Children from about eight years, and adults who have never flown anything, want a small drone for the living room. We need a ready-to-fly mini indoor quadcopter with guarded propellers. It holds its own height, shies away from walls and hands, and can be pushed about by a hand held near it. It will hit furniture, land upside down and be picked up while running. It must stop by itself when a rotor is caught, when the radio link is lost or when the battery runs low.

It is flown with our existing 2.4 GHz hand transmitter. The battery is charged outside the craft, and a child changes it. The top should come in several bright colours that can change from batch to batch.

We are a toy maker with our own toolroom, moulding, decorating, cutting and assembly. We buy in pressed, turned, sprung and rubber parts, motors, batteries and finished electronics from the usual suppliers.

| Item | Target or limit |
|---|---|
| Yearly volume | 100,000 |
| Size over everything | at most 100 wide × 95 long × 35 mm high |
| Flying mass | at most 40 g |
| Flight time on one charge | 0.09 h (5.4 min) |
| Supply | 3.7 V nominal, about 12 W mean in flight |
| Fastest rotor speed | 50,000 rpm |
| Full thrust | at least 1.5 times the weight |
| Sensing ahead, behind and to both sides | light wall at 0.25 m, hand at 0.1 m |
| Sensing below | hand at 0.1 m |
| Radio reach indoors | at least 25 m |
| Finger safety | an 8 mm fingertip cannot reach a turning blade |
| Battery change | no tools; at most 5 N to release it, at most 15 N to draw it out |
| Drop | 1 m onto a hard floor, then flies on |
| Standards | EN 71-1, EN IEC 62115 |

**Design reasoning**

**What the air and the battery ask for**

I start from a flying mass of 32 g, well under the limit. Each of the four rotors then lifts 8 g in hover. The energy is 12 W × 0.09 h = 1.08 Wh, so a lithium polymer cell of 3.7 V and 0.3 Ah (1.11 Wh) just covers it if flown empty, with nothing kept back for the low-battery stop. The drop is worth 0.032 kg × 9.81 × 1 m = 0.31 J, and any corner of the craft may take it.

**Where the body goes**

Pushing the four guard rings together would make the craft only about 72 mm square. The body would then sit over the rotors, and a 23 mm wide board would cover about 9 mm of each 30 mm disc. The size limit leaves room, so the body runs lengthwise between the rings. The rotor axes stand 54 mm apart across and 47 mm fore and aft. With rings of 36 mm that leaves 18 mm across for the body.

The battery pack is 19 mm wide and does not fit in that gap at ring height. It lies lower: its top is at 15.6 mm above the floor, and the rings' inner edges start at 18.4 mm. The deck and the flight board lie above it, and the canopy closes the top. The motor pods reach to the floor and serve as legs.

**Propeller and motor**

Filling the 100 mm width would allow propellers of nearly 35 mm. For the same thrust the torque grows with diameter, from 0.35 to 0.41 mN m in hover, which is above the rating of a 6 × 15 mm coreless motor. I stay at 30 mm with three blades, pressed straight on the 0.8 mm shaft. A gear stage would add parts and noise at every rotor. Brushless motors would need twenty-four power switches on the board, where brushed ones need four.

In hover a motor turns about 34,000 rpm on 0.8 A. At full throttle it turns 46,000 rpm, and 8 g × (46/34)² gives 14.6 g of lift, of which I count on 14 g. The torque there is about 0.64 mN m. That is over the continuous rating and under the 0.9 mN m peak, so full throttle is for bursts. The motor's own two sintered bushes carry the rotor; the thrust on them is only 0.14 N. Opposite hands on the two diagonals give yaw control.

**One frame that takes the knocks**

Rings, struts, pods, deck and hull are one polypropylene moulding, because PP bends and recovers and is light. Screwed-on arms would add joints exactly where the craft hits things. Three struts of 1.5 × 1.9 mm carry each pod. If one strut took the full lift alone, it would see 0.14 N × 16.1 mm over 0.9 mm³ at the ring, or about 2.5 MPa, so knocks size it and not flight.

At 100,000 a year I want a two-plate mould without slides, so every opening is shaped along the mould's pull. The motor can, 6.0 mm, presses into a 5.92 mm seat. Three slots in the pod let the wall spring and let air reach the can. They are nearly parallel, so the mould shuts off there at about one degree and may flash; a mould trial must settle their taper.

A domed PP grille presses into three lugs on each ring. Its widest windows are 6.25 mm, too narrow for the 8 mm fingertip. Below the rotor the struts alone would leave gaps of 12 mm, and a finger would get in. A second grille there would add mass and block the outflow. Instead one lower ring is moulded on the struts, halfway out. It is 1.2 mm wide, to stand little in the outflow, and 2.2 mm high. It leaves 6.0 mm to the pod and 5.8 mm to the guard ring, measured aslant up to its edge, so a round 8 mm fingertip stops about 1 mm below the blades. The four add about 0.6 g.

The canopy is ABS, because it takes paint well and the colours must change by batch. Five thread-forming 1.4 × 6 screws hold it from below, so none show from above. Two of them also hold the belly cover.

**A battery a child can change**

A loose cell on a lead weighs least, but a child would pull on the wires and could crush the pouch. I put the cell in a welded PP case that slides in from the tail onto a fixed plug; case and lid cost about 2 g. Two wings on its tail latch behind barbs in the frame. The same grip that pinches them draws the pack out.

The cell allows 0.3 Ah × 30 = 9 A, the connector 9 A, and the protection circuit 10 A. A trip at 18 A would stop a dead short, but a lasting fault below it could overheat cell and connector. The circuit therefore measures over a resistor of its own and trips between 7.6 and 8.8 A over its whole spread, which is meant to cover the short-circuit side of EN IEC 62115. With all four motors at their 2.1 A peak the pack would give about 8.5 A and might trip in flight, so the controller holds each motor to 1.75 A. If it reads 5 % low, that makes 4 × 1.84 A, or 7.5 A with the electronics. That is only 0.1 A below the earliest trip, so the real reading error must be worked out. For a jammed rotor, the controller limits the motor's current and stops all four after 0.3 s. Full throttle on a fresh cell takes 1.6 A per motor, close under that limit, so flights must show that it doesn't set off the stop.

**Seeing walls and hands**

Five infrared emitters look ahead, behind, to both sides and down. A receiver beside each would work, but the emitters can be pulsed in turn, so one receiver under the belly serves all five. That saves four receivers of 0.2 g and their twelve leads. The downward emitter sits 3 mm deep in a tube, and the receiver's pocket reaches 2.3 mm lower than the tube's mouth, so no straight line joins that mouth and the receiver's dome.

The four level emitters get 75 mA. The lower one runs from a controller pin at 12 mA, so its reach will be the shortest.

**Board and leads**

The board is 0.8 mm FR4, 44 mm long, on four silicone grommets that keep rotor vibration from the inertial sensor. A foam pad shields the barometer, which holds the height, from the rotors' draught. The antenna is a 31 mm wire, a quarter wave at 2.4 GHz.

Each motor's two leads run from its foot up a groove in the pod, out of a window, along under the inner strut and through a clip into the body. All motor and sensor leads end in keyed plugs on top of the board. Only the antenna and the battery's two 24 AWG leads are soldered to the board.

**Putting it together and taking it apart**

1. The motors go into the frame, plug first.
2. The foam, emitters and nose follow, then the belly cover with its receiver.
3. The battery plug is pressed in, the board is screwed down, and the other plugs go on.
4. The button stands on its switch while the canopy comes down and is screwed from below.
5. Propellers, grilles and the battery pack go on last.

A propeller is changed by lifting one grille with a fingernail. A child can bare the blades the same way, so only a tool may free the grilles. How is still to be worked out: the head of the 1.4 × 6 screw is wider than the 2.6 mm lugs, and its point would stand 2.9 mm out below them. A motor also needs the canopy and the belly cover off, but no soldering.

**Check against the brief**

The model below still lacks the tool-only grilles, motors rated for its mass and a charger, and these hold up its release.

- **Volume:** met. Even at 30 s a shot, one frame cavity makes 100,000 in about 830 hours, and one grille cavity makes 400,000 in about 3,300.
- **Size:** met, at 90.7 mm over the grille lugs, 83 mm long and just over 30 mm high.
- **Mass:** met. I design for 32 g; adding up the parts gives about 34.1 g, still under 40 g. At 34.1 g hover takes 0.35 × 34.1/32 = 0.37 mN m, about 7 % over the motors' continuous rating, and more with the lower rings' drag. So the craft needs stronger motors or less mass, and their heat must be measured.
- **Flight time:** missed in normal use. 0.3 Ah / 3.3 A is 0.091 h to an empty cell. If the low-battery stop keeps a tenth back, it is 0.082 h, half a minute short at 32 g and more at 34.1 g.
- **Supply:** slightly over. At 32 g it would be 3.7 V × 3.3 A = 12.2 W; at 34.1 g it is about 13 W, and more with the lower rings' drag, which also shortens the flight. A 0.42 Ah cell would reach the flight time, but at 37 g and 15 W overload the motors. Does the buyer accept 4.5 min at 13 W, or want the larger cell and motors that can carry it?
- **Rotor speed:** not shown yet. The estimate is about 46,000 rpm against the limit of 50,000. A fresh cell drives 1.6 A through each motor instead of 1.4 A, and 46,000 × √(1.6/1.4) is about 49,000 rpm, so close that it must be measured, and capped by the controller if it runs over.
- **Thrust:** 56 g over 34.1 g is 1.64 by estimate, and less with the drag of the lower rings in the outflow, which may cost at most 8 %; to be tested.
- **Sensing:** to be tested. It rests on how well the receiver hears light from the side.
- **Radio reach, transmitter pairing and height hold:** to be tested.
- **Automatic stops:** to be tested with the firmware. There is no separate emergency stop; the button or pulling the pack cuts the power.
- **Finger safety:** missed as long as a fingernail can lift a grille. With the grilles on it is met by the openings, 6.25 mm at most from above and from the side and 6.0 mm from below; how far the lower rings give under a pressing finger is to be tested.
- **Battery change:** no tools. I estimate a pinch of 3 to 4 N and a pull of 5 to 10 N; to be tested. The pack comes out for charging, but a charger to fit its socket isn't in the model yet and must be chosen.
- **Drop and standards:** to be tested.
- **Colours:** met by painting the canopy.

One more weak spot is heat. The board's battery copper is not laid out here, and there is little room for it. Hover draws 3.5 A at 34.1 g, but full throttle on a fresh cell draws 6.5 A, so the first boards must be measured there.

design.py (build123d, millimetres) builds the pieces and their assembly, and ends with product, the parts list, where each made piece names the folder of its shop programs. Its other words: bodies: what moves as one, the first standing still; joins: how the copies of a body hold; joints: a tree, each at 0 in the pose drawn; after: joints that move first; holds_by: the pair that keeps a setting, or hand, or load; stops: copies that meet at the end of a range; cables: drawn only; order: each copy with the way it comes from, and how far; show: about six seconds of the product at work; comes_out: pulls right out; limbs: a latch, tab or flap that bends as part of its piece; yearly: how many are made in a year; spec: the ratings, loads, sizes and flows of such a product; drives: what moves each axis; balances: it walks, flies, swims or balances. Part 1 of 2:

FILE: design.py
"""A 34 g indoor quadcopter with guarded propellers, infrared obstacle sensing and a plug-in battery. The nose points to -y."""
import math
from functools import cache

from build123d import *


UP = (Align.CENTER, Align.CENTER, Align.MIN)
DOWN = (Align.CENTER, Align.CENTER, Align.MAX)
WALL = 0.8  # polypropylene pieces
PLAY = 0.05  # round a piece that is trapped between two others
GRIP = 0.08  # interference of press fits on the diameter, taken up by ribs and flats that crush or by slotted walls

# Rotors: side (x), end (y), hand seen from above, angle of the first blade
ROTOR_X, ROTOR_Y = 27, 23.5
ROTORS = {"front left": (1, -1, "CW", 35), "rear right": (-1, 1, "CW", 116), "front right": (-1, -1, "CCW", 73), "rear left": (1, 1, "CCW", 75)}
STRUT_ANGLE = 21  # of the inner strut, from the x axis
GRILLE_TURNS = (240, 120, 0, 120)  # a grille goes on in any of three ways

# Guard ring, struts and motor pod
RING_R, RING_TOP, RING_LIP, RING_BOTTOM, SKIRT_BOTTOM = 18, 21.2, 0.7, 18.4, 15.1
THROAT_R, THROAT_Z, RING_WALL, THROAT_DRAFT = 16.3, 19.1, 0.85, 3
SKIRT_ANGLE = 52
LUG_R, LUG_D, LUG_BOTTOM, PEG_D = 18.25, 2.6, 19.2, 1.2
PEG_GRIP, NAIL_NOTCH = 0.06, (0.2, 0.6)  # on the pegs' corners; depth and height of the notch by which a nail lifts a lug
STRUT_W, STRUT_H, STRUT_ROOT_Z = 1.5, 1.9, 11.9
FINGER_R, FINGER_W, FINGER_H, FINGER_Z = 10.4, 1.2, 2.2, 13.9  # the lower ring on the struts, which keeps fingers out from below
POD_R, POD_FOOT_R, POD_TOP, POD_HOLE_R = 3.8, 3.68, 14.3, 1.5
POD_SLOT_W, POD_SLOT_TOP = 1.8, 8.7
CHANNEL_R, CHANNEL_W, CHANNEL_Z, FORK_R = 4.6, 3.2, 1.7, 6.6
CHANNEL_GAP, SILL_Z, WINDOW_R = 1.3, 9, 5.6  # the leads' window is tall enough for their plug
CLIP_R, CLIP_W, CLIP_BOTTOM, CLIP_TOP = 14.2, 3.3, 14.6, 17
TUNNEL_END, TUNNEL_TOP = 20.8, 20  # the motor leads' way into the body
HATCH, HATCH_AT = (1.6, 4), (7.7, 14.6)  # their plug goes up through the deck here

# Grille
GRILLE_TOP, GRILLE_T = 27.5, 1
GRILLE_HOLE_R, GRILLE_HUB_R, GRILLE_HUB_T, DIMPLE_R = 2.4, 4.75, 1.3, 3.6
CROWN_IN, CROWN_OUT, BAND_IN, BAND_OUT, BAND_BOTTOM = 11, 12.2, 15.4, 16.6, 24
SPOKE_W, TIE_W, FOOT_TOP_W, FOOT_BOTTOM_W, GRILLE_LUG_H = 1.6, 2.3, 6.8, 4.8, 1.1

# Propeller. Blade rows: radius, leading edge and trailing edge from the blade's axis, height of the trailing edge, pitch angle
PROP_R, HUB_R, HUB_BOTTOM, HUB_WAIST, HUB_SHOULDER, HUB_TOP, HUB_CROWN_R = 15, 2.9, 17, 18.3, 21.9, 23.1, 1.25
BLADE = [(1.8, 1.2, 1.5, 18.6, 44), (4.5, 3.0, 1.6, 18.6, 31), (7.2, 3.8, 1.6, 18.8, 24), (9.9, 3.2, 1.6, 19.1, 19), (12.6, 2.4, 1.55, 19.4, 16), (15.3, 1.6, 1.4, 19.6, 14)]
BLADE_CORNER, PROP_BORE, CROWN_HOLE_D = 0.6, 0.9, 0.7
CROWN_HOLE_DEPTH = 0.7
BLADE_EDGE, BLADE_T = 0.5, 0.8

# Coreless motor 6 x 15
MOTOR_D, MOTOR_L, MOTOR_Z, SHAFT_D, SHAFT_OUT = 6, 15, 1.2, 0.8, 5.3
SHAFT_END = MOTOR_Z + MOTOR_L + SHAFT_OUT
CAN_WALL, CAP_H, TUBE_D, BUSH_D, BUSH_L, TUBE_Z, MAGNET_D, MAGNET_L = 0.3, 1, 1.8, 1.4, 1.2, 5, 4.4, 8.4

# Body outline, left half, nose to tail: x and y of the rim, height of the shoulder, x and y of the bevel's crest, bulge of the bevel
RIM_Z, CANOPY_WALL, CANOPY_DRAFT, HULL_DRAFT = 21, 1, 2.5, 2.2
NOSE_Y, TAIL_Y, TIP_X = -32, 35.3, 24.1
OUTLINE = [
    [(4.7, NOSE_Y, 24.8, 4.1, -30.4, 0.1), (6.6, -29.6, 24.7, 4.8, -29, 0.1)],
    [(6.6, -29.6, 24.7, 4.8, -29, 0.1), (8, -24.4, 25.4, 5.8, -24.2, 0.1), (9.2, -19, 26.6, 6.9, -18.8, 0.1), (10.1, -14.5, 27.6, 8.8, -14.5, 0.05)],
    [(10.1, -14.5, 27.6, 8.8, -14.5, 0.05), (10.7, -11, 26.9, 9.4, -10, 0.05), (11.4, -7.5, 26, 10.6, -5.5, 0.1)],
    [(11.4, -7.5, 26, 10.6, -5.5, 0.1), (15.5, -5.9, 25.5, 14.6, -3.1, 0.1), (20, -4.2, 24.5, 19.2, -2.2, 0.1), (TIP_X, -2.6, 23.5, 22.6, -1.7, 0.1)],
    [(TIP_X, -2.6, 23.5, 22.6, -1.7, 0.1), (TIP_X, 2.6, 23.5, 22.6, 1.5, 0.15)],
    [(TIP_X, 2.6, 23.5, 22.6, 1.5, 0.15), (19.5, 4.4, 24.7, 18.4, 2.3, 0.2), (15.6, 6, 25.7, 14.3, 3.5, 0.2), (13.9, 7.4, 26, 11.8, 5.5, 0.2)],
    [(13.9, 7.4, 26, 11.8, 5.5, 0.2), (12.4, 11.4, 25.4, 9.6, 10.4, 0.3), (10.2, 18, 24, 7.3, 17.3, 0.4), (8.4, 23.3, 23.4, 5.9, 22.8, 0.4), (6.6, 29.5, 23.5, 4.7, 28.6, 0.3), (5.4, 34.4, 23.1, 3.9, 32.9, 0.2)],
    [(5.4, 34.4, 23.1, 3.9, 32.9, 0.2), (4.5, TAIL_Y, 23.2, 2.9, 33.9, 0.2)],
]
# The canopy's back and its raised spine: (y, height on the centre line), and the radius across
BACK, BACK_R = [(-36, 25.4), (-27, 27.5), (-18, 28.9), (-9, 29.6), (0, 29.4), (9, 28.7), (18, 27.5), (27, 26), (36, 24)], 62
SPINE, SPINE_R = [(-18, 28.5), (-9, 29.8), (0, 30.1), (9, 29.6), (18, 28.5), (27, 27), (36, 25)], 40
SPINE_FOOT = [(7.4, -15), (8.4, -4), (7.7, 6), (6.4, 16), (5.2, 23), (3.6, 26.1), (0, 27.4)]
LINE_FROM, LINE_TO, LINE_W, LINE_DEPTH = -3, 26, 0.45, 0.2
SLOT_Y, SLOT_L, SLOT_W, SLOT_GAP = -24.8, 6.1, 3.1, 0.8

# Power button
BUTTON_Y, BUTTON_L, BUTTON_W, BUTTON_R, BUTTON_TOP, BUTTON_SLOPE = 15.4, 7.7, 5, 2.2, 29.6, 7
BUTTON_PLAY, BUTTON_SEAT, BUTTON_TRAVEL, ABS_WALL = 0.2, 26.5, 0.25, 0.95
BUTTON_FORK_PLAY, BUTTON_FORK_LIFT = 0.2, 0.45  # round the switch and over the board
BUTTON_LIFT = 0.35  # free room over its flange, so that no stack of tolerances holds the switch down

# Hull
DECK_Z, HULL_Z, CHIN_Z, CHIN_Y, BULKHEAD_Y = 17.7, 8, 9, -25, -18
DECK_TOP = DECK_Z + WALL
WEBS, WEB_RIB = [(-24.4, -13.3), (11.5, 23.4)], 1.2
LINK_W, LINK_ROOT = 1.3, (22.6, 2.8)
LINK_WALL = 0.5  # between a link's end and the peg's hole

# Nose face
FACE_W, FACE_PROUD, FACE_BACK = 8, 0.3, -29.5
EYE_Z, EYE_D, LAMP_Z, BEZEL_D, BEZEL_PROUD = 18.9, 4.2, 12.3, 9.1, 0.7
EYE_SEAT, BEZEL_BACK = -27.7, 0.65

# 3 mm round lamps and emitters (T-1), and the inserts that hold them in the tips and the tail
LED_D, LED_L, LED_FLANGE_D, LED_FLANGE_T, LED_PITCH, LED_LEAD = 3, 4.2, 3.8, 1, 2.54, 1
INSERT_D, INSERT_PROUD, INSERT_HOLE = 3.8, 0.2, 2.3
INSERT_NECK, INSERT_SLEEVE_D, INSERT_L = 1.3, 4.6, 5.2
# Under the chin: an emitter whose tip lies 3 deep in its tube, and the receiver, whose dome stands below the belly to hear all five emitters.
# The receiver's pocket reaches 2.3 lower than the tube's mouth, so that no straight line joins mouth and dome
SENSOR_X, SENSOR_Y, TUBE_BOTTOM, TUBE_SHADE, SENSOR_WALL = 4.2, -21.2, 6.6, 3, 0.75
EMITTER_SEAT = TUBE_BOTTOM + TUBE_SHADE + LED_L
RECEIVER, DOME_D, DOME_FROM_LEADS, RECEIVER_BEND, RECEIVER_LEAD = (6.95, 5, 2.8), 4, 4, 0.8, 4.2  # Minicast package (TSOP38238), lens down, leads bent up at pitch 2.54
RECEIVER_X, RECEIVER_Y, RECEIVER_Z, POCKET_TOP = -4.45, -22, 5.1, 7.65
RECEIVER_LEAD_X = RECEIVER_X + DOME_FROM_LEADS + RECEIVER_BEND

# Screws: thread-forming 1.4 x 6, one kind throughout
SCREW_D, SCREW_L, HEAD_D, HEAD_H, PILOT_D, CLEAR_D, POST_D, WELL_D = 1.4, 6, 2.7, 1.15, 1.1, 1.7, 2.8, 3.2
NOSE_SCREW, ARM_SCREW_X, TAIL_SCREW_Y = (4.1, -26.9), 13.7, 24.8
NOSE_SEAT, TAIL_SEAT, FOOT_Z, EAR_T = 16.4, 19.1, 7.8, 1.3
# Each canopy screw: x, y, the face that its head bears on, the foot of its post
CANOPY_SCREWS = [*[(s * NOSE_SCREW[0], NOSE_SCREW[1], NOSE_SEAT, NOSE_SEAT + WALL) for s in (1, -1)],
                 *[(s * ARM_SCREW_X, 0, DECK_Z - EAR_T, DECK_TOP) for s in (1, -1)], (0, TAIL_SCREW_Y, TAIL_SEAT, TAIL_SEAT + WALL)]

# Main board on four grommets
BOARD_Z, BOARD_T, BOARD_HOLE, GROMMET_D, GROMMET_LIP = 22.3, 0.8, 2.6, 3.8, 0.7
SLEEVE_D, GROMMET_SQUEEZE = 2, 0.1  # the screw seats on a sleeve, and each lip is squeezed by an eighth
BOARD_TOP = BOARD_Z + BOARD_T
BOARD_EDGE = [(7, -21.6), (7.6, -19.7), (7.6, -17.4), (6.5, -17.4), (6.5, -14.3), (8.6, -14.3), (9.8, -7.6), (9.8, -3.6), (11.6, -2), (11.6, 7.5), (9.6, 14.5), (6.6, 14.5), (6.6, 18.5), (7, 19.5), (7, 22.8)]
MOUNTS, MOUNT_D = [(0, -9.7), (8.4, 0), (-8.4, 0), (0, 19.4)], 3.1
SWITCH, SWITCH_H = (4.2, 2.8, 1.4), 1.9
BAROMETER, FOAM, FOAM_Z, BOARD_STOP = (0, -4.4), (4, 4, 3), 19.1, (0, 2)  # the barometer squeezes the foam by a quarter

# Keyed connectors on top of the board; a socket's mouth faces its -y, and its first pole lies at -x
ACH, ACH_MOUTH, ACH_PITCH, ACH_WALL, ACH_NECK = (4.2, 4.3, 1.4), 2.3, 1.2, 0.5, 2.2  # ACH series, for the motors: the plug is pressed in from above
SUR, SUR_MOUTH, SUR_PITCH, SUR_WALL, SUR_PROUD = (3.8, 2.7, 1.75), 1.3, 0.8, 0.5, 1.2  # SUR series (two poles), for lamps and sensors: the plug slides in from the board's edge
SOCKET_FLOOR, CONTACT_GRIP = 0.2, 0.04  # a plug is drawn that much wider than its room, for the grip of its contacts
MOTOR_SOCKET_AT, SIDE_SOCKET_AT, TAIL_SOCKET_AT = {-1: (6, -11.4), 1: (7, 11.5)}, (7.8, -4.9), (4.2, 20.7)
NOSE_SOCKET_X, RECEIVER_SOCKET_X, FRONT_SOCKETS_Y, NOSE_POLES, RECEIVER_POLES = 3.3, -4.4, -17.9, 6, 3

# Battery pack and its bay
CELL, CELL_PAD = (17, 30, 7.5), (12, 24, 1)  # pouch cell 751730, with room for 0.5 more in width and length; the pad is squeezed to 0.7 and lets it swell
PACK_WALL, PACK_FRONT, PACK_REAR, PACK_Z, PACK_H, PACK_W = 0.75, -14.3, 23.3, 5.9, 9.7, 19.1
PACK_DRAFT, LID_Z = 0.55, PACK_Z + PACK_H - PACK_WALL
WELD_DEPTH, WELD_GRIP = 0.6, 0.2  # shear joint between the lid's skirt and the case's wall
SOCKET, PIN_D, PIN_L, PIN_Z = (6, 4.2, 4), 1, 3.2, 11.7  # two-pole plug and socket, pitch 2.54
GUARD_BOARD, TAB, TAB_X, TAB_Z = (17, 0.8, 7), (3, 0.15, 3), 4, 10.7
GUARD_Y = PACK_FRONT + SOCKET[1]
PARTITION_Y, PARTITION_T = GUARD_Y + GUARD_BOARD[1], 0.95
CELL_Y = (PARTITION_Y + PARTITION_T + PACK_REAR - PACK_WALL) / 2
BAY_W, BAY_FLOOR, BAY_BASE, EAR_L, EAR_X, EAR_PEG = PACK_W + 0.4, 5.8, 1.1, 9, 15.7, (12, 3.2)
BAY_KNEE_Z, FLOOR_END, BAY_LEAD_IN = 7.45, 19.3, 0.6
PLUG, PLUG_FLANGE, PLUG_Z, PLUG_GROOVE_H = (6, 2.6, 5.6), (7.6, 1), 8.6, 5
PLUG_Y = PACK_FRONT - PLUG[1] / 2
RAIL_GAP, RAIL_RAMP, RAIL_END = 0.3, 35, TAIL_Y - 0.2  # two rails under the deck hold the pack down, and end in ramps
RAIL_Z = PACK_Z + PACK_H + RAIL_GAP
# The pack's latch: two wings on its tail, each with a tooth behind a barb of the rail. A pinch of 3 to 4 N frees them, and the same grip draws the pack out
WING_X, WING_ROOT, WING_TIP, WING_BOTTOM, WING_MID, WING_T, WING_TIP_T = 3.7, 23.8, 35, 6.4, 11, 1.35, 0.9
TOOTH_Y, TOOTH_L, TOOTH_RAMP, TOOTH_TOP, LATCH_CATCH, LATCH_PLAY = 32.4, 2.4, 2, 17.3, 0.65, 0.15
LATCH_TRAVEL, LATCH_STOP_T = 1, 1.2  # at the tooth, until the wing meets the tongue between the two
LATCH_BEND = round(math.degrees(math.atan(LATCH_TRAVEL / (TOOTH_Y - WING_ROOT))), 1)
RAIL_X = WING_X + PLAY  # inner face

# Leads
MOTOR_WIRE, SIGNAL_WIRE, POWER_WIRE = 0.6, 0.4, 1.1  # over the insulation: 30, 32 and 24 AWG
BATTERY_PADS, ANTENNA_PAD, MOTOR_RISER_X = [(-6.7, 7), (-9.4, 6.4)], (10.2, 5.4), 7.5  # the battery's plus comes first


def tan(degrees):
    return math.tan(math.radians(degrees))


def duct_place(side, end):
    """A rotor's axis, with x along its inner strut."""
    return Location((side * ROTOR_X, end * ROTOR_Y, 0), math.degrees(math.atan2(-end * tan(STRUT_ANGLE), -side)))


DUCTS = [duct_place(side, end) for side, end, *_ in ROTORS.values()]
# The three sensor inserts: origin in the middle of the outer face, z pointing out
INSERTS = [Plane((s * (TIP_X + INSERT_PROUD), 0, RIM_Z), (0, 1, 0), (s, 0, 0)).location for s in (1, -1)] + [Plane((0, TAIL_Y, RIM_Z), (1, 0, 0), (0, 1, 0)).location]
MOTOR_SOCKETS = [Location((side * MOTOR_SOCKET_AT[end][0], MOTOR_SOCKET_AT[end][1], BOARD_TOP), 90 + 90 * end) for side, end, *_ in ROTORS.values()]
EMITTER_SOCKETS = [Location((s * SIDE_SOCKET_AT[0], SIDE_SOCKET_AT[1], BOARD_TOP), 90 * s) for s in (1, -1)] + [Location((*TAIL_SOCKET_AT, BOARD_TOP), 180)]
NOSE_SOCKET, RECEIVER_SOCKET = (Location((x, FRONT_SOCKETS_Y, BOARD_TOP)) for x in (NOSE_SOCKET_X, RECEIVER_SOCKET_X))


# ---------------------------------------------------------------- Shared forms

def turned(*points):
    """A ring or disc about z from its (r, z) section."""
    with BuildPart() as part:
        with BuildSketch(Plane.XZ):
            Polygon(*points, align=None)
        revolve(axis=Axis.Z)
    return part.part


def drafted(x0, x1, y0, y1, z0, z1, draft):
    """A block that has these sizes at z0 and narrows toward z1."""
    with BuildPart() as part:
        with BuildSketch(Plane.XY.offset(z0)), Locations(((x0 + x1) / 2, (y0 + y1) / 2)):
            Rectangle(abs(x1 - x0), abs(y1 - y0))
        extrude(amount=z1 - z0, taper=draft)
    return part.part


def across(*points):
    """A (y, z) profile drawn right across the body."""
    with BuildPart() as part:
        with BuildSketch(Plane.YZ):
            Polygon(*points, align=None)
        extrude(amount=ROTOR_X, both=True)
    return part.part


def inward(row):
    """The way into the body at one row of the outline, lengthened at corners so that walls stay even."""
    rows = [OUTLINE[0][0]] + [r for run in OUTLINE for r in run[1:]]
    path = [Vector(-rows[0][0], NOSE_Y), *(Vector(r[0], r[1]) for r in rows), Vector(-rows[-1][0], TAIL_Y)]
    k = rows.index(row) + 1
    a, b = (Vector(0, 0, 1).cross(q - p).normalized() for p, q in (path[k - 1:k + 1], path[k:k + 2]))
    return (a + b) / (1 + a.dot(b))


def rail(point):
    """A closed, symmetric line round the body through point(row) for each row of the outline."""
    runs = [[point(row) for row in run] for run in OUTLINE]
    runs += [[Vector(-p.X, p.Y, p.Z) for p in run[::-1]] for run in runs[::-1]]
    edges = []
    for run, after in zip(runs, runs[1:] + runs[:1]):
        edges.append(Edge.make_spline(run, parameters=list(range(len(run)))))
        if (after[0] - run[-1]).length > 1e-6:
            edges.append(Edge.make_spline([run[-1], after[0]], parameters=[0, 1]))
    return Wire(edges)


def rim(inset, z):
    return rail(lambda row: Vector(row[0], row[1], z) + inward(row) * inset)


def height(rows, radius, x, y):
    """The height of a vault over (x, y)."""
    (y0, z0), (y1, z1) = next((a, b) for a, b in zip(rows, rows[1:]) if y <= b[0])
    return z0 + (z1 - z0) * (y - y0) / (y1 - y0) - x * x / (2 * radius)


def vault(rows, radius, half, lower):
    """All that lies under a row of arcs."""
    with BuildPart() as part:
        for y, z in rows:
            with BuildSketch(Plane.XZ.offset(-y)):
                with BuildLine():
                    arc = RadiusArc((-half, z - lower - radius + math.sqrt(radius**2 - half**2)), (half, z - lower - radius + math.sqrt(radius**2 - half**2)), radius)
                    Polyline(arc @ 1, (half, HULL_Z), (-half, HULL_Z), arc @ 0)
                make_face()
        loft()
    return part.part


@cache
def canopy_form(wall=0.0):
    """The canopy's outer body, or with a wall the room inside it: upright sides, a bevel, the vaulted back and the spine."""
    def shoulder(row):
        return Vector(row[0], row[1], row[2] - 0.55 * wall) + inward(row) * (wall + (row[2] - RIM_Z) * tan(CANOPY_DRAFT))

    def bevel(row, share):
        low = shoulder(row)
        crest = Vector(row[3], row[4], height(BACK, BACK_R, row[3], row[4]) - wall) + inward(row) * 0.4 * wall
        share = share or 1 + 0.7 / (crest - low).length
        return low + (crest - low) * share + Vector(0, 0, row[5] * min(4 * share * (1 - share), 1) * (1 if share < 1 else 0.4))

    def spine_rail(inset, rise=0.0, z=None):
        foot = [Vector(x, y) for x, y in SPINE_FOOT] + [Vector(-x, y) for x, y in SPINE_FOOT[-2::-1]]
        ways = [Vector(0, 0, 1).cross(foot[min(k + 1, len(foot) - 1)] - foot[max(k - 1, 0)]).normalized() for k in range(len(foot))]
        points = [p + w * (inset + 0.35 * wall) + Vector(0, 0, z or height(BACK, BACK_R, p.X, p.Y) + rise - wall) for p, w in zip(foot, ways)]
        steps = [sum((b - a).length for a, b in zip(foot[:k], foot[1:])) for k in range(len(foot))]
        return Wire([Edge.make_spline(points, parameters=steps), Edge.make_line(points[-1], points[0])])

    sky, below = GRILLE_TOP + 6, bool(wall)
    base, shoulders, crests = rim(wall - below * tan(CANOPY_DRAFT), RIM_Z - below), rail(shoulder), rail(lambda row: bevel(row, 0))
    lid = rail(lambda row: Vector(bevel(row, 0).X, bevel(row, 0).Y, sky))
    strips = [Shell.make_loft([base, shoulders], ruled=True), Shell.make_loft([shoulders, rail(lambda row: bevel(row, 0.6)), crests]), Shell.make_loft([crests, lid], ruled=True)]
    sides = Solid(Shell([Face(base), Face(lid), *(f for s in strips for f in s.faces())])).fix()
    spine = Solid.make_loft([spine_rail(-0.4, z=BOARD_TOP), spine_rail(-0.4, -0.35), spine_rail(1.7, 1.5), spine_rail(1.7, z=sky)], ruled=True)
    return (sides & vault(BACK, BACK_R, ROTOR_X, wall)) + (spine & vault(SPINE, SPINE_R, ROTOR_X / 2, wall))


@cache
def hull_form(wall=0.0):
    """The hull's outer body, or with a wall the room inside it: a shallow tray, and the deep chin under the nose."""
    top, bottom, lean = RIM_Z + bool(wall), HULL_Z - 1, tan(HULL_DRAFT)
    sides = Solid.make_loft([rim(wall + (RIM_Z - z) * lean, z) for z in (bottom, top)], ruled=True)
    ramp = (CHIN_Z - HULL_Z) / (CHIN_Y - NOSE_Y)
    return sides & across((NOSE_Y - 1, CHIN_Z + ramp + wall), (CHIN_Y, HULL_Z + wall), (BULKHEAD_Y - wall - (DECK_Z - HULL_Z) * lean, HULL_Z + wall), (BULKHEAD_Y - wall, DECK_Z + wall),
                          (TAIL_Y + 1, DECK_Z + wall), (TAIL_Y + 1, top + 1), (NOSE_Y - 1, top + 1))


def insert_seat():
    """The room for a sensor insert and its emitter's flange."""
    r, sleeve, end = INSERT_D / 2 + PLAY, INSERT_SLEEVE_D / 2 + PLAY, -INSERT_L - LED_FLANGE_T - PLAY
    return turned((0, 1), (r, 1), (r, PLAY - INSERT_NECK), (sleeve, PLAY - INSERT_NECK), (sleeve, end), (0, end))


def throat(z):
    """The guard ring's inner radius below its flare."""
    return THROAT_R - (THROAT_Z - z) * tan(THROAT_DRAFT)


def pod_bore(z):
    """The drafted bore of a pod, which grips the motor at its foot."""
    return (MOTOR_D - GRIP) / 2 + (z - MOTOR_Z) * tan(0.55)


def strut_z(r):
    """The underside of a strut."""
    return STRUT_ROOT_Z + (r - POD_R) * (SKIRT_BOTTOM - STRUT_ROOT_Z) / (throat(SKIRT_BOTTOM) - POD_R)


def lead_tunnel():
    return drafted(CLIP_R + WALL - 0.2, TUNNEL_END, -0.95, 0.95, STRUT_ROOT_Z + 1, TUNNEL_TOP, 2.2)


def lead_groove():
    """The groove in a pod's bore, in which the leads go down with their motor, and the window under the forked strut that they leave by."""
    back, top = CHANNEL_R - WALL, POD_TOP + 1
    with BuildPart() as groove:
        with BuildSketch(Plane.XZ):
            Polygon((POD_HOLE_R + 1, MOTOR_Z), (MOTOR_D / 2 + 0.2, MOTOR_Z), (back - 0.04, MOTOR_Z + 0.7), (back + 0.04, SILL_Z), (CHANNEL_R, SILL_Z),
                    (WINDOW_R, strut_z(WINDOW_R) + 0.15), (WINDOW_R + 0.05, top), (POD_HOLE_R + 1, top), align=None)
        extrude(amount=CHANNEL_W, both=True)
        add(drafted(0, FORK_R, -CHANNEL_GAP / 2, CHANNEL_GAP / 2, MOTOR_Z, top, -0.55), mode=Mode.INTERSECT)
    return groove.part


def nail_notch():
    """The step in the outer edge of one of a ring's lugs."""
    depth, high = NAIL_NOTCH
    return drafted(LUG_R + LUG_D / 2 - depth, LUG_R + LUG_D / 2 + 0.1, -LUG_D / 2, LUG_D / 2, RING_TOP - high, RING_TOP + 0.1, -3)


def nose_opening():
    half = FACE_W / 2 + PLAY
    return drafted(-half, half, NOSE_Y - 1, FACE_BACK - 1, CHIN_Z + WALL, RIM_Z + 1, -0.6) + drafted(-half, half, NOSE_Y - 1, NOSE_Y + BEZEL_BACK + PLAY, HULL_Z, CHIN_Z + WALL, 0)


def nose_arch():
    with BuildPart() as part:
        with BuildSketch(Plane.XZ.offset(-NOSE_Y + 1)), Locations((0, EYE_Z)):
            Circle(FACE_W / 2 + PLAY)
        extrude(amount=-3)
    return part.part


def screw_wells():
    """The recesses for the heads of the nose and tail screws."""
    mouth = FOOT_Z - 0.5
    return [Pos(x, y) * turned((0, seat), (WELL_D / 2, seat), (WELL_D / 2 + (seat - mouth) * tan(0.6), mouth), (0, mouth)) for x, y, seat, _ in CANOPY_SCREWS if y]


def lamp_slot():
    """The oval slot in the canopy's nose, down to the bar that carries its island."""
    slope = math.degrees(math.atan((height(BACK, BACK_R, 0, SLOT_Y + 2) - height(BACK, BACK_R, 0, SLOT_Y - 2)) / 4))
    bar = Pos(0, SLOT_Y, height(BACK, BACK_R, 0, SLOT_Y) - 0.7) * Rot(slope, 0, 0)
    with BuildPart() as part:
        with BuildSketch(Plane.XY.offset(BOARD_TOP + 2)), Locations((0, SLOT_Y)):
            SlotOverall(SLOT_L, SLOT_W, rotation=90)
            SlotOverall(SLOT_L - 2 * SLOT_GAP, SLOT_W - 2 * SLOT_GAP, rotation=90, mode=Mode.SUBTRACT)
        extrude(amount=5)
        with Locations(bar):
            Box(CANOPY_WALL, SLOT_L + 2, 4, align=DOWN, mode=Mode.SUBTRACT)
    return part.part, bar


# ---------------------------------------------------------------- Frame

@cache
def duct():
    """One guard ring with its skirts, lugs, struts, lower ring and motor pod."""
    outer = THROAT_R + RING_WALL
    with BuildPart() as part:
        with BuildSketch(Plane.XZ):  # the ring, flared at its lip
            with BuildLine():
                Polyline((THROAT_R, THROAT_Z), (throat(SKIRT_BOTTOM), SKIRT_BOTTOM), (outer - 0.1, SKIRT_BOTTOM), (outer, THROAT_Z))
                RadiusArc((outer, THROAT_Z), (RING_R, RING_TOP - RING_LIP + 0.1), 2.2)
                Polyline((RING_R, RING_TOP - RING_LIP + 0.1), (RING_R, RING_TOP), (RING_R - RING_LIP, RING_TOP))
                RadiusArc((RING_R - RING_LIP, RING_TOP), (THROAT_R, THROAT_Z), -3)
            make_face()
        revolve(axis=Axis.Z)
        with BuildSketch(Plane.XY.offset(SKIRT_BOTTOM)):  # its lower edge is cut back between the two skirts
            for middle, span in ((0, 240 - SKIRT_ANGLE), (180, 120 - SKIRT_ANGLE)):
                Polygon(*[Vector(r, 0).rotate(Axis.Z, middle + span * k / 6) for r, ks in ((25, range(-3, 4)), (9, (3, 1, -1, -3))) for k in ks], align=None)
        extrude(amount=RING_BOTTOM - SKIRT_BOTTOM, taper=10, mode=Mode.SUBTRACT)
        with Locations((0, 0, LUG_BOTTOM)), PolarLocations(LUG_R, 3, 60):  # lugs for the grille
            Cylinder(LUG_D / 2, RING_TOP - LUG_BOTTOM, align=UP)
        with PolarLocations(0, 3, 60):
            add(nail_notch(), mode=Mode.SUBTRACT)
        with BuildSketch(Plane.XZ) as strut:
            ends = (MOTOR_D / 2 + 0.3, THROAT_R + 0.3)
            Polygon((ends[0], strut_z(ends[0])), (throat(SKIRT_BOTTOM), SKIRT_BOTTOM), (ends[1], SKIRT_BOTTOM), (ends[1], strut_z(ends[1]) + STRUT_H), (ends[0], strut_z(ends[0]) + STRUT_H), align=None)
        bar = extrude(amount=STRUT_W / 2, both=True)
        with PolarLocations(0, 2, 120, 240):
            add(bar)
        half, top = FINGER_W / 2, FINGER_Z + FINGER_H
        add(turned((FINGER_R - half - 0.02, FINGER_Z), (FINGER_R + half + 0.02, FINGER_Z), (FINGER_R + half - 0.02, top), (FINGER_R - half + 0.02, top)))  # the lower ring; the leads pass under it
        with BuildPart(mode=Mode.PRIVATE) as fork:  # the inner strut widens round the leads' window
            extrude(strut.sketch, amount=CLIP_W / 2, both=True)
            with BuildSketch():
                Polygon((0, -CLIP_W), (FORK_R - CLIP_W / 2, -CLIP_W), (FORK_R + CLIP_W / 2, 0), (FORK_R - CLIP_W / 2, CLIP_W), (0, CLIP_W), align=None)
            extrude(amount=RING_TOP, mode=Mode.INTERSECT)
        with BuildSketch(Plane.XZ):  # the clip where the leads pass through the ring
            Polygon((CLIP_R, CLIP_BOTTOM), (outer - 0.5, CLIP_BOTTOM), (outer - 0.45, DECK_Z), (RING_R + 1, DECK_Z), (RING_R + 1, TUNNEL_TOP + 0.3), (outer - 0.2, TUNNEL_TOP + 0.3),
                    (THROAT_R, THROAT_Z), (CLIP_R + 0.3, CLIP_TOP), (CLIP_R, CLIP_TOP), align=None)
        extrude(amount=CLIP_W / 2, both=True)
        with BuildSketch(Plane.XZ):  # the pod, with its rounded foot
            with BuildLine():
                Polyline((POD_FOOT_R, MOTOR_Z + 0.2), (POD_R, STRUT_ROOT_Z), (POD_R - 0.05, POD_TOP), (POD_HOLE_R, POD_TOP), (POD_HOLE_R, 0), (POD_FOOT_R - 1.3, 0))
                RadiusArc((POD_FOOT_R - 1.3, 0), (POD_FOOT_R, MOTOR_Z + 0.2), -1.45)
            make_face()
        revolve(axis=Axis.Z)
        add(fork.part)
        with BuildPart():  # the channel for the leads, sloped into the foot
            add(drafted(POD_HOLE_R + 0.5, CHANNEL_R, -CHANNEL_W / 2, CHANNEL_W / 2, strut_z(CHANNEL_R) + 0.4, 0.3, 0.6))
            split(bisect_by=Plane((CHANNEL_R, 0, CHANNEL_Z), z_dir=(-1, 0, 1)))
        add(lead_groove(), mode=Mode.SUBTRACT)
        add(turned((0, MOTOR_Z), (pod_bore(MOTOR_Z), MOTOR_Z), (pod_bore(POD_TOP), POD_TOP), (0, POD_TOP)), mode=Mode.SUBTRACT)  # the motor's seat, down to a ledge
        grip = (MOTOR_D - GRIP) / 2
        sleeve = turned((grip - 0.04, POD_SLOT_TOP), (POD_R - 0.4, POD_SLOT_TOP), (POD_R - 0.4, POD_TOP - 0.2), (grip + 0.15, POD_TOP - 0.2), (grip + 0.005, POD_TOP - 1))
        with PolarLocations(0, 3, 60):
            add(sleeve & drafted(0, POD_R, -0.55, 0.55, POD_SLOT_TOP, POD_TOP, 2))  # three ribs with a lead-in grip the can's top
            add(drafted(0, CHANNEL_R, -POD_SLOT_W / 2, POD_SLOT_W / 2, 0, POD_SLOT_TOP, 1), mode=Mode.SUBTRACT)  # three slots let the pod spring and cool the can
    return part.part


@cache
def make_frame():
    with BuildPart() as frame:
        add(hull_form())
        with Locations(*DUCTS):
            add(duct())
        with BuildSketch(Plane.XY.offset(RIM_Z - WALL)):  # webs from the rings' lips to the body
            for y0, y1 in WEBS:
                with Locations((0, (y0 + y1) / 2)):
                    Rectangle(ROTOR_X + 3, y1 - y0)
            with Locations(*DUCTS):
                Circle(THROAT_R + RING_WALL + 0.1, mode=Mode.SUBTRACT)
        extrude(amount=WALL)
        with BuildSketch(Plane.XY.offset(RING_BOTTOM + 0.05)):  # a rib under each end of a web
            with Locations(*[(0, y) for y0, y1 in WEBS for y in (y0 + WEB_RIB / 2, y1 - WEB_RIB / 2)]):
                Rectangle(ROTOR_X + 3, WEB_RIB)
            with Locations(*DUCTS):
                Circle(THROAT_R + RING_WALL - 0.15, mode=Mode.SUBTRACT)
        extrude(amount=RIM_Z - WALL - RING_BOTTOM - 0.05)
        with BuildSketch(Plane.XY.offset(RING_BOTTOM + 0.05)):  # links from the inner lugs to the side tips
            for place, (side, end, *_) in zip(DUCTS, ROTORS.values()):
                lug, root = (place * Rot(0, 0, side * end * 60) * Pos(LUG_R, 0)).position, Vector(side * LINK_ROOT[0], end * LINK_ROOT[1])
                lug += (root - lug).normalized() * (PEG_D / 2 + LINK_WALL)
                with Locations((lug + root) / 2):
                    Rectangle((lug - root).length, LINK_W, rotation=math.degrees(math.atan2((lug - root).Y, (lug - root).X)))
        extrude(amount=RIM_Z - RING_BOTTOM - 0.05)
        add(hull_form(WALL), mode=Mode.SUBTRACT)
        add(Solid.make_loft([rim(-0.15, RIM_Z), rim(-0.17, RING_TOP + 0.3)], ruled=True), mode=Mode.SUBTRACT)  # the rear rings' lips are cut back for the canopy's rim
        # Inside
        boss = WELL_D / 2 + WALL
        with Locations((0, NOSE_SCREW[1])), GridLocations(2 * NOSE_SCREW[0], 0, 2, 1):  # seats for the canopy's posts; the two hollow pillars in the chin show as bumps
            add(turned((0, NOSE_SEAT + WALL), (boss - 0.05, NOSE_SEAT + WALL), (boss + 0.05, FOOT_Z + 0.4), (boss - 0.25, FOOT_Z), (0, FOOT_Z)))
        with Locations((0, TAIL_SCREW_Y)):
            add(turned((0, TAIL_SEAT + WALL), (boss, TAIL_SEAT + WALL), (boss + 0.05, DECK_TOP), (0, DECK_TOP)))
        with Locations((0, 0, DECK_TOP)), GridLocations(2 * ARM_SCREW_X, 0, 2, 1):
            add(turned((POST_D / 2 + 0.1, 0), (boss + 0.05, 0), (boss, 1), (POST_D / 2 + 0.3, 1), (POST_D / 2 + 0.1, 0.6)))
        with BuildPart():  # rails over the battery, with the barbs that catch its teeth
            barb, front = TOOTH_Y + LATCH_PLAY, PACK_FRONT + PIN_L + 0.5
            with BuildSketch(Plane.XY.offset(DECK_Z)):
                Polygon((RAIL_X, front), (RAIL_X + WALL, front), (RAIL_X + WALL, RAIL_END), (RAIL_X, RAIL_END), (WING_X - LATCH_CATCH, barb + 0.4), (WING_X - LATCH_CATCH, barb), (RAIL_X, barb), align=None)
                mirror(about=Plane.YZ)
            extrude(amount=RAIL_Z - DECK_Z)
            split(bisect_by=Plane((0, RAIL_END, DECK_Z - 0.1), z_dir=(0, -tan(RAIL_RAMP), 1)))
        with Locations(BOARD_STOP):  # a stop under the middle of the board
            add(turned((0, DECK_TOP), (1.1, DECK_TOP), (1, BOARD_Z - GROMMET_LIP), (0, BOARD_Z - GROMMET_LIP)))
        with Locations(*MOUNTS):  # posts for the board
            add(turned((0, DECK_TOP), (MOUNT_D / 2 + 0.1, DECK_TOP), (MOUNT_D / 2, BOARD_Z - GROMMET_LIP), (0, BOARD_Z - GROMMET_LIP)))
        with Locations(*[Pos(place.position.X, place.position.Y, DECK_TOP) * Rot(0, 0, turn) for place, turn in zip(INSERTS, (0, 180, 90))]):  # ribs behind the emitters' flanges
            with Locations((-INSERT_L - LED_FLANGE_T - PLAY - WALL / 2, 0)):
                Box(WALL, LED_FLANGE_D, RIM_Z - DECK_TOP - 0.7, align=UP)
        for s in (1, -1):  # ribs behind the nose face
            add(drafted(s * (FACE_W / 2 + 0.1), s * 5.9, FACE_BACK - 0.02, FACE_BACK + 0.95, CHIN_Z, RIM_Z - 0.4, 0.5))
        bore, tube = (LED_D - PEG_GRIP / 2) / 2, LED_D / 2 + SENSOR_WALL
        with Locations((SENSOR_X, SENSOR_Y)):  # the chin emitter's tube, tied to the bulkhead
            add(turned((0, TUBE_BOTTOM), (tube, TUBE_BOTTOM), (tube + 0.03, HULL_Z + WALL / 2), (tube - 0.03, EMITTER_SEAT), (0, EMITTER_SEAT)))
            add(drafted(-bore, bore, 0, BULKHEAD_Y - SENSOR_Y - WALL + 0.1, HULL_Z + WALL / 2, EMITTER_SEAT, 0.6))
            add(turned((0, TUBE_BOTTOM), (bore - (EMITTER_SEAT - TUBE_BOTTOM) * tan(0.55), TUBE_BOTTOM), (bore, EMITTER_SEAT - 0.3), (bore + 0.2, EMITTER_SEAT), (0, EMITTER_SEAT)), mode=Mode.SUBTRACT)
        with BuildSketch(Plane.XY.offset(DECK_TOP)), Locations(BAROMETER):  # fence round the foam
            Rectangle(FOAM[0] + 2 * WALL - 0.4, FOAM[1] + 2 * WALL - 0.4)
        extrude(amount=2)
        with Locations((*BAROMETER, FOAM_Z)):
            Box(FOAM[0] - 0.4, FOAM[1] - 0.4, FOAM[2], align=UP, mode=Mode.SUBTRACT)
        # Openings and holes
        add([nose_opening(), *screw_wells()], mode=Mode.SUBTRACT)
        with Locations(*INSERTS):
            add(insert_seat(), mode=Mode.SUBTRACT)
        with Locations(*DUCTS):
            add(lead_tunnel(), mode=Mode.SUBTRACT)
            with PolarLocations(LUG_R, 3, 60):
                add(turned((0, RING_BOTTOM), (PEG_D / 2, RING_BOTTOM), (PEG_D / 2, RING_TOP), (0, RING_TOP)), mode=Mode.SUBTRACT)
        with Locations(*MOUNTS):
            top = BOARD_Z - GROMMET_LIP
            add(turned((0, DECK_Z), (PILOT_D / 2 - 0.02, DECK_Z), (PILOT_D / 2 + 0.02, top), (0, top)), mode=Mode.SUBTRACT)
        with BuildSketch(Plane.XY.offset(FOOT_Z)):
            with Locations(*[(x, y) for x, y, *_ in CANOPY_SCREWS]):
                Circle(CLEAR_D / 2)
            with Locations(*[(s * EAR_PEG[0], EAR_PEG[1]) for s in (1, -1)]):
                Circle(PEG_D / 2 + 0.1)
            with Locations((RECEIVER_LEAD_X, RECEIVER_Y)):  # for the receiver's leads and plug
                RectangleRounded(1.7, 2 * LED_PITCH + 0.6, 0.3)
            with Locations((0, PLUG_Y + PIN_L / 2 - 0.2)):  # the battery plug comes down through this window
                RectangleRounded(PLUG_FLANGE[0] + 0.6, PLUG[1] + PIN_L, 0.3)
            with GridLocations(2 * HATCH_AT[0], 2 * HATCH_AT[1], 2, 2):
                RectangleRounded(*HATCH, 0.3)
        extrude(amount=BOARD_Z - FOOT_Z, mode=Mode.SUBTRACT)
    return frame.part


@cache
def make_grille():
    with BuildPart() as grille:
        with BuildSketch(Plane.XZ):  # the dome
            with BuildLine():
                Polyline((CROWN_OUT - 0.5, GRILLE_TOP - GRILLE_T), (GRILLE_HUB_R, GRILLE_TOP - GRILLE_T), (GRILLE_HUB_R, GRILLE_TOP - GRILLE_HUB_T), (GRILLE_HOLE_R, GRILLE_TOP - GRILLE_HUB_T), (GRILLE_HOLE_R, GRILLE_TOP), (CROWN_OUT - 0.2, GRILLE_TOP))
                RadiusArc((CROWN_OUT - 0.2, GRILLE_TOP), (BAND_OUT, BAND_BOTTOM + 0.25), 14)
                Polyline((BAND_OUT, BAND_BOTTOM + 0.25), (BAND_OUT, BAND_BOTTOM), (BAND_IN + 0.3, BAND_BOTTOM))
                RadiusArc((BAND_IN + 0.3, BAND_BOTTOM), (CROWN_OUT - 0.5, GRILLE_TOP - GRILLE_T), -13)
            make_face()
        revolve(axis=Axis.Z)
        with BuildSketch(Plane.XY.offset(RING_TOP)) as windows:  # three windows between the spokes, three between the ties
            Circle(BAND_IN)
            Circle(CROWN_OUT, mode=Mode.SUBTRACT)
            with PolarLocations(CROWN_OUT + 1, 3, 60):
                Rectangle(6, TIE_W, mode=Mode.SUBTRACT)
            fillet([v for v in windows.vertices() if abs(v.Y) > 1e-6 or v.X < 0], 0.7)
        extrude(amount=GRILLE_TOP, mode=Mode.SUBTRACT)
        with BuildSketch(Plane.XY.offset(RING_TOP)) as windows:
            Circle(CROWN_IN)
            Circle(GRILLE_HUB_R, mode=Mode.SUBTRACT)
            with PolarLocations(CROWN_IN / 2 + 1, 3):
                Rectangle(CROWN_IN, SPOKE_W, mode=Mode.SUBTRACT)
            fillet(windows.vertices(), 0.4)
        extrude(amount=GRILLE_TOP, mode=Mode.SUBTRACT)
        with Locations(Rot(0, 0, 120) * Pos(DIMPLE_R, 0, GRILLE_TOP)):  # the gate lies in a dimple
            Cone(0.55, 0.75, 0.25, align=DOWN, mode=Mode.SUBTRACT)
        with BuildPart(mode=Mode.PRIVATE) as feet:  # three broad feet down to the ring
            add(turned((BAND_IN + 0.3, BAND_BOTTOM), (RING_R - 0.95, RING_TOP), (RING_R, RING_TOP), (BAND_OUT, BAND_BOTTOM + 0.25), (BAND_OUT - 0.5, BAND_BOTTOM + 0.25)))
            with BuildSketch(Plane.XY.offset(RING_TOP)), PolarLocations(0, 3, 60):
                Polygon((BAND_IN - 0.6, -FOOT_TOP_W / 2 - 0.3), (RING_R + 0.3, -FOOT_BOTTOM_W / 2 + 0.3), (RING_R + 0.3, FOOT_BOTTOM_W / 2 - 0.3), (BAND_IN - 0.6, FOOT_TOP_W / 2 + 0.3), align=None)
            extrude(amount=GRILLE_TOP - RING_TOP, mode=Mode.INTERSECT)
        add(feet.part)
        with BuildSketch(Plane.XY.offset(RING_TOP)), PolarLocations(LUG_R, 3, 60):  # lugs, each with a peg
            Circle(LUG_D / 2)
            Rectangle(LUG_D / 2 + 0.1, LUG_D, align=(Align.MAX, Align.CENTER))
        extrude(amount=GRILLE_LUG_H)
        with BuildPart(mode=Mode.PRIVATE) as peg:  # six corners crush in the lug's round hole
            with BuildSketch(Plane.XY.offset(LUG_BOTTOM)):
                r = (PEG_D + PEG_GRIP) / 2
                RegularPolygon(r + 0.01, 6)
            extrude(amount=RING_TOP - LUG_BOTTOM)
            add(turned((0, LUG_BOTTOM + 0.1), (r - 0.25, LUG_BOTTOM + 0.1), (r, LUG_BOTTOM + 0.45), (r, RING_TOP), (0, RING_TOP)), mode=Mode.INTERSECT)
        with PolarLocations(LUG_R, 3, 60):
            add(peg.part)
    return grille.part


# ---------------------------------------------------------------- Rotor

def blade_chord(row):
    """The trailing and leading ends of a blade's flat underside as (y, z), for a clockwise propeller."""
    _, lead, trail, z, pitch = row
    return Vector(trail, z), Vector(-lead, z + (lead + trail) * tan(pitch))

@cache
def make_propeller_cw():
    with BuildPart(mode=Mode.PRIVATE) as blade:
        for row in BLADE:
            tail, nose = blade_chord(row)
            up = Vector(0, 1 / math.cos(math.radians(row[4])))
            with BuildSketch(Plane.YZ.offset(row[0])):
                with BuildLine():
                    Polyline(tail + up * BLADE_EDGE, tail, nose, nose + up * BLADE_EDGE)
                    ThreePointArc(nose + up * BLADE_EDGE, (tail + nose) / 2 + up * BLADE_T, tail + up * BLADE_EDGE)
                make_face()
        loft()
        with BuildSketch() as plan:  # the tip, with rounded corners
            Polygon((0, -5), (PROP_R - 5, -5), (PROP_R, -1.6), (PROP_R, 1.45), (PROP_R - 5, 3), (0, 3), align=None)
            fillet(plan.vertices().group_by(Axis.X)[-1], BLADE_CORNER)
        extrude(amount=HUB_TOP + 2, mode=Mode.INTERSECT)
    with BuildPart() as propeller:
        with BuildSketch(Plane.XZ):  # the domed hub
            with BuildLine():
                Polyline((HUB_R - 0.05, HUB_SHOULDER), (HUB_R, HUB_WAIST), (HUB_R - 0.15, HUB_BOTTOM), (0, HUB_BOTTOM), (0, HUB_TOP), (HUB_CROWN_R, HUB_TOP))
                RadiusArc((HUB_CROWN_R, HUB_TOP), (HUB_R - 0.05, HUB_SHOULDER), 2)
            make_face()
        revolve(axis=Axis.Z)
        with PolarLocations(0, 3):
            add(blade.part)
        add(turned((1.1, HUB_BOTTOM), (HUB_R - WALL - 0.05, HUB_BOTTOM), (HUB_R - WALL - 0.1, HUB_SHOULDER - 1.5), (1.15, HUB_SHOULDER - 1.5)), mode=Mode.SUBTRACT)  # cored out
        with BuildSketch(Plane.XY.offset(HUB_BOTTOM)):  # three flats in the bore crush on the 0.8 shaft, and its floor seats on the shaft's end
            Circle(PROP_BORE / 2)
            RegularPolygon((SHAFT_D - GRIP) / 2, 3, major_radius=False, mode=Mode.INTERSECT)
        extrude(amount=SHAFT_END - HUB_BOTTOM, mode=Mode.SUBTRACT)
        with Locations((0, 0, HUB_TOP)):
            Hole(CROWN_HOLE_D / 2, CROWN_HOLE_DEPTH)
        add(turned((0, HUB_BOTTOM), (PROP_BORE / 2 + 0.15, HUB_BOTTOM), (0.3, HUB_BOTTOM + 0.5), (0, HUB_BOTTOM + 0.5)), mode=Mode.SUBTRACT)
    return propeller.part


@cache
def make_propeller_ccw():
    with BuildPart() as propeller:
        add(make_propeller_cw())
        mirror(about=Plane.XZ, mode=Mode.REPLACE)
    return propeller.part


def make_motor_can():
    """The drawn steel shell, with the tube that carries magnet and bushes."""
    r = MOTOR_D / 2
    with BuildPart() as can:
        add(turned((r - CAN_WALL, CAP_H), (r, CAP_H), (r, MOTOR_L - 0.3), (r - 0.3, MOTOR_L), (TUBE_D / 2, MOTOR_L), (TUBE_D / 2, MOTOR_L + 0.4), (BUSH_D / 2, MOTOR_L + 0.4),
                   (BUSH_D / 2, TUBE_Z), (TUBE_D / 2, TUBE_Z), (TUBE_D / 2, MOTOR_L - 0.5), (r - CAN_WALL, MOTOR_L - 0.5)))
    return can.part


def make_motor_magnet():
    with BuildPart() as magnet:
        Cylinder(MAGNET_D / 2, MAGNET_L, align=UP)
        Hole(TUBE_D / 2)
    return magnet.part


def make_motor_bush():
    with BuildPart() as bush:
        Cylinder(BUSH_D / 2, BUSH_L, align=UP)
        Hole(SHAFT_D / 2 + 0.02)
    return bush.part


def make_motor_end_cap():
    """It carries the shaft's end and the two brushes."""
    r = MOTOR_D / 2
    with BuildPart() as cap:
        add(turned((0, 0), (r - 0.05, 0), (r - 0.05, CAP_H), (r - CAN_WALL, CAP_H), (r - CAN_WALL, CAP_H + 1.8), (r - 0.9, CAP_H + 1.8), (r - 0.9, CAP_H), (0, CAP_H)))
        with Locations((0, 0, CAP_H + 1)), PolarLocations(0.77, 2), Locations((0, 0.9)):
            Box(0.2, 2.6, 0.6, align=UP)
    return cap.part


def make_motor_rotor():
    """Shaft, commutator, and the hollow coil that turns round the magnet."""
    inner, outer, disc = MAGNET_D / 2 + 0.1, MOTOR_D / 2 - CAN_WALL - 0.1, TUBE_Z - 1.2
    with BuildPart() as rotor:
        add(turned((0, CAP_H + 0.03), (SHAFT_D / 2, CAP_H + 0.03), (SHAFT_D / 2, CAP_H + 0.6), (0.65, CAP_H + 0.6), (0.65, disc), (outer, disc), (outer, TUBE_Z + MAGNET_L + 0.4), (inner, TUBE_Z + MAGNET_L + 0.4),
                   (inner, TUBE_Z - 0.5), (0.6, TUBE_Z - 0.5), (0.6, TUBE_Z - 0.1), (SHAFT_D / 2, TUBE_Z - 0.1), (SHAFT_D / 2, MOTOR_L + SHAFT_OUT - 0.15), (SHAFT_D / 2 - 0.15, MOTOR_L + SHAFT_OUT), (0, MOTOR_L + SHAFT_OUT)))
    return rotor.part


# ---------------------------------------------------------------- Canopy, button, nose and sensors

@cache
def make_canopy():
    slot, bar = lamp_slot()
    with BuildPart(mode=Mode.PRIVATE) as fittings:
        for x, y, _, foot in CANOPY_SCREWS:  # posts, cored right up to the skin so that it does not sink
            with Locations((x, y)):
                pilot, lean = PILOT_D / 2 + 0.02, (BUTTON_TOP - foot) * tan(0.55)
                add(turned((pilot + 0.15, foot), (POST_D / 2 - 0.2, foot), (POST_D / 2, foot + 0.3), (POST_D / 2 + lean, BUTTON_TOP), (pilot - lean, BUTTON_TOP), (pilot, foot + 0.3)))
        with BuildSketch(Plane.XY.offset(BUTTON_SEAT + BUTTON_LIFT)), Locations((0, BUTTON_Y)):  # the collar that guides the button
            RectangleRounded(BUTTON_W + 2.4, BUTTON_L + 2.4, BUTTON_R + 1.2)
        extrude(amount=4)
        add(canopy_form(CANOPY_WALL / 2) + drafted(-TIP_X, TIP_X, NOSE_Y, TAIL_Y, HULL_Z, RIM_Z - 0.5, 0), mode=Mode.INTERSECT)
    with BuildPart() as canopy:
        add(canopy_form())
        add(canopy_form(CANOPY_WALL), mode=Mode.SUBTRACT)
        add(fittings.part)
        with Locations(bar):
            Box(CANOPY_WALL, SLOT_L + 2, CANOPY_WALL, align=DOWN)
        with BuildSketch(Plane.XY.offset(BUTTON_SEAT)), Locations((0, BUTTON_Y)):
            RectangleRounded(BUTTON_W + 2 * BUTTON_PLAY, BUTTON_L + 2 * BUTTON_PLAY, BUTTON_R + BUTTON_PLAY)
        extrude(amount=4, mode=Mode.SUBTRACT)
        with BuildSketch(Plane.XY.offset(BUTTON_SEAT + BUTTON_LIFT)), Locations((0, BUTTON_Y)):  # a lead-in
            RectangleRounded(BUTTON_W + 2 * BUTTON_PLAY + 0.5, BUTTON_L + 2 * BUTTON_PLAY + 0.5, BUTTON_R + BUTTON_PLAY + 0.25)
        extrude(amount=0.5, taper=35, mode=Mode.SUBTRACT)
        with BuildPart(mode=Mode.SUBTRACT):  # the centre line
            with Locations((0, (LINE_FROM + LINE_TO) / 2, RIM_Z)):
                Box(LINE_W, LINE_TO - LINE_FROM, 12, align=UP)
            add(vault(SPINE, SPINE_R, ROTOR_X / 2, LINE_DEPTH), mode=Mode.SUBTRACT)
        add([slot, nose_arch()], mode=Mode.SUBTRACT)
        with Locations(*INSERTS):
            add(insert_seat(), mode=Mode.SUBTRACT)
    return canopy.part


def make_button():
    top = Plane(Pos(0, 0, BUTTON_TOP) * Rot(-BUTTON_SLOPE, 0, 0))
    with BuildPart() as button:
        with BuildSketch(Plane.XY.offset(BUTTON_SEAT)):
            RectangleRounded(BUTTON_W, BUTTON_L, BUTTON_R)
        extrude(amount=5, taper=0.6)
        split(bisect_by=top, keep=Keep.BOTTOM)
        fillet(button.faces().sort_by(Axis.Z)[-1].edges(), 0.6)
        with BuildSketch(top):  # an oval dimple
            SlotOverall(4.2, 1.4, rotation=90)
        extrude(amount=-0.25, taper=20, mode=Mode.SUBTRACT)
        with BuildSketch(Plane.XY.offset(BUTTON_SEAT)):  # flange
            RectangleRounded(BUTTON_W + 1.6, BUTTON_L + 1.6, BUTTON_R + 0.8)
        extrude(amount=-ABS_WALL)
        with BuildSketch(Plane.XY.offset(BUTTON_SEAT - ABS_WALL)):  # cored out round the stem
            RectangleRounded(BUTTON_W - 2 * ABS_WALL, BUTTON_L - 2 * ABS_WALL, BUTTON_R - ABS_WALL)
            Rectangle(BUTTON_W, 1.2, mode=Mode.SUBTRACT)
        extrude(amount=2.5, mode=Mode.SUBTRACT)
        with Locations((0, 0, BOARD_TOP + SWITCH_H)):
            Box(2, 1.2, BUTTON_SEAT - BOARD_TOP - SWITCH_H, align=UP)
        with BuildSketch(Plane.XY.offset(BUTTON_SEAT - ABS_WALL)):  # two forks round the switch's ends keep it standing there until the canopy is on
            wide, long = (size + 2 * BUTTON_FORK_PLAY for size in SWITCH[:2])
            RectangleRounded(wide + 2 * ABS_WALL, long + 2 * ABS_WALL, 0.9)
            Rectangle(wide, long, mode=Mode.SUBTRACT)
            Rectangle(BUTTON_W - 2 * ABS_WALL + 0.1, BUTTON_L, mode=Mode.SUBTRACT)
        extrude(amount=BOARD_TOP + BUTTON_FORK_LIFT - BUTTON_SEAT + ABS_WALL)
    return button.part


def make_nose_face():
    front = Plane.XZ.offset(-NOSE_Y)  # its normal points forward
    bore, back = (LED_D + PLAY) / 2, NOSE_Y - FACE_BACK
    with BuildPart() as face:
        with BuildSketch(front):  # the plate that fills the opening in frame and canopy
            with Locations((0, CHIN_Z + WALL)):
                Rectangle(FACE_W, RIM_Z - PLAY - CHIN_Z - WALL, align=(Align.CENTER, Align.MIN))
            with Locations((0, EYE_Z)):
                Circle(FACE_W / 2)
        extrude(amount=back)
        with BuildSketch(front), Locations((0, LAMP_Z)):  # the bezel's back, under the chin
            Circle(BEZEL_D / 2)
            Rectangle(FACE_W, BEZEL_D, mode=Mode.INTERSECT)
        extrude(amount=-BEZEL_BACK)
        with BuildSketch(front), Locations((0, (EYE_Z + LAMP_Z) / 2)):  # the raised oval, with a sunk field round the eye
            SlotCenterToCenter(EYE_Z - LAMP_Z, FACE_W, rotation=90)
        extrude(amount=FACE_PROUD)
        with BuildSketch(front.offset(FACE_PROUD)), Locations((0, EYE_Z - 1.5)):
            SlotCenterToCenter(3, FACE_W - 2, rotation=90)
        extrude(amount=-0.2, mode=Mode.SUBTRACT)
        with Locations(front.location * Pos(0, LAMP_Z)):  # the lamp's bezel: rim, dish and stepped boss
            r = BEZEL_D / 2
            add(turned((0, 0), (r, 0), (r, BEZEL_PROUD - 0.2), (r - 0.2, BEZEL_PROUD), (r - 0.7, BEZEL_PROUD), (r - 1.1, 0.45), (2.9, 0.35), (2.6, BEZEL_PROUD), (2.3, BEZEL_PROUD), (2.15, BEZEL_PROUD + 0.3), (0, BEZEL_PROUD + 0.3)))
            add(turned((0, back), (bore + 0.2, back), (bore, back + 0.3), (bore, 2), (0, 2)), mode=Mode.SUBTRACT)
        with Locations(front.location * Pos(0, EYE_Z)):  # the eye: a rim, and a sleeve that sets the emitter back
            seat = NOSE_Y - EYE_SEAT
            add(turned((0, seat), (LED_D / 2 + ABS_WALL, seat), (LED_D / 2 + ABS_WALL + 0.05, back), (EYE_D / 2 + 0.2, 0), (EYE_D / 2, FACE_PROUD + 0.1), (0, FACE_PROUD + 0.1)))
            add(turned((0, seat), (bore + 0.2, seat), (bore, seat + 0.3), (bore, -1.2), (EYE_D / 2 - 0.4, FACE_PROUD + 0.1), (0, FACE_PROUD + 0.1)), mode=Mode.SUBTRACT)
        with BuildSketch(Plane.XY.offset(RIM_Z - PLAY)):  # a dovetail behind the frame's corners
            Polygon((-4.1, NOSE_Y + 1.1), (4.1, NOSE_Y + 1.1), (5.1, FACE_BACK - 0.15), (5.1, FACE_BACK), (-5.1, FACE_BACK), (-5.1, FACE_BACK - 0.15), align=None)
            Rectangle(FACE_W - 1, -4 * NOSE_Y, mode=Mode.SUBTRACT)
        extrude(amount=-5.5)
    return face.part


def make_sensor_insert():
    bore, r, sleeve = LED_D / 2 + PLAY, INSERT_D / 2, INSERT_SLEEVE_D / 2
    with BuildPart() as insert:
        with BuildSketch(Plane.XZ):
            Polygon((INSERT_HOLE / 2 + 0.1, 0), (r - 0.1, 0), (r, -0.1), (r, -INSERT_NECK), (sleeve - 0.04, -INSERT_NECK), (sleeve, -INSERT_L), (bore + 0.1, -INSERT_L), (bore, 0.3 - INSERT_L),
                    (bore, -1.9), (INSERT_HOLE / 2, -1.15), (INSERT_HOLE / 2, -0.3), align=None)
        revolve(axis=Axis.Z)
    return insert.part


def make_led():
    """T-1 package; the flange's front face is at z = 0."""
    with BuildPart() as led:
        Cylinder(LED_D / 2, LED_L - LED_D / 2, align=UP)
        with Locations((0, 0, LED_L - LED_D / 2)):
            Sphere(LED_D / 2, arc_size1=0, align=UP)
        Cylinder(LED_FLANGE_D / 2, LED_FLANGE_T, align=DOWN)
        with Locations((0, 0, -LED_FLANGE_T)), GridLocations(LED_PITCH, 0, 2, 1):
            Box(0.5, 0.5, LED_LEAD, align=DOWN)
    return led.part
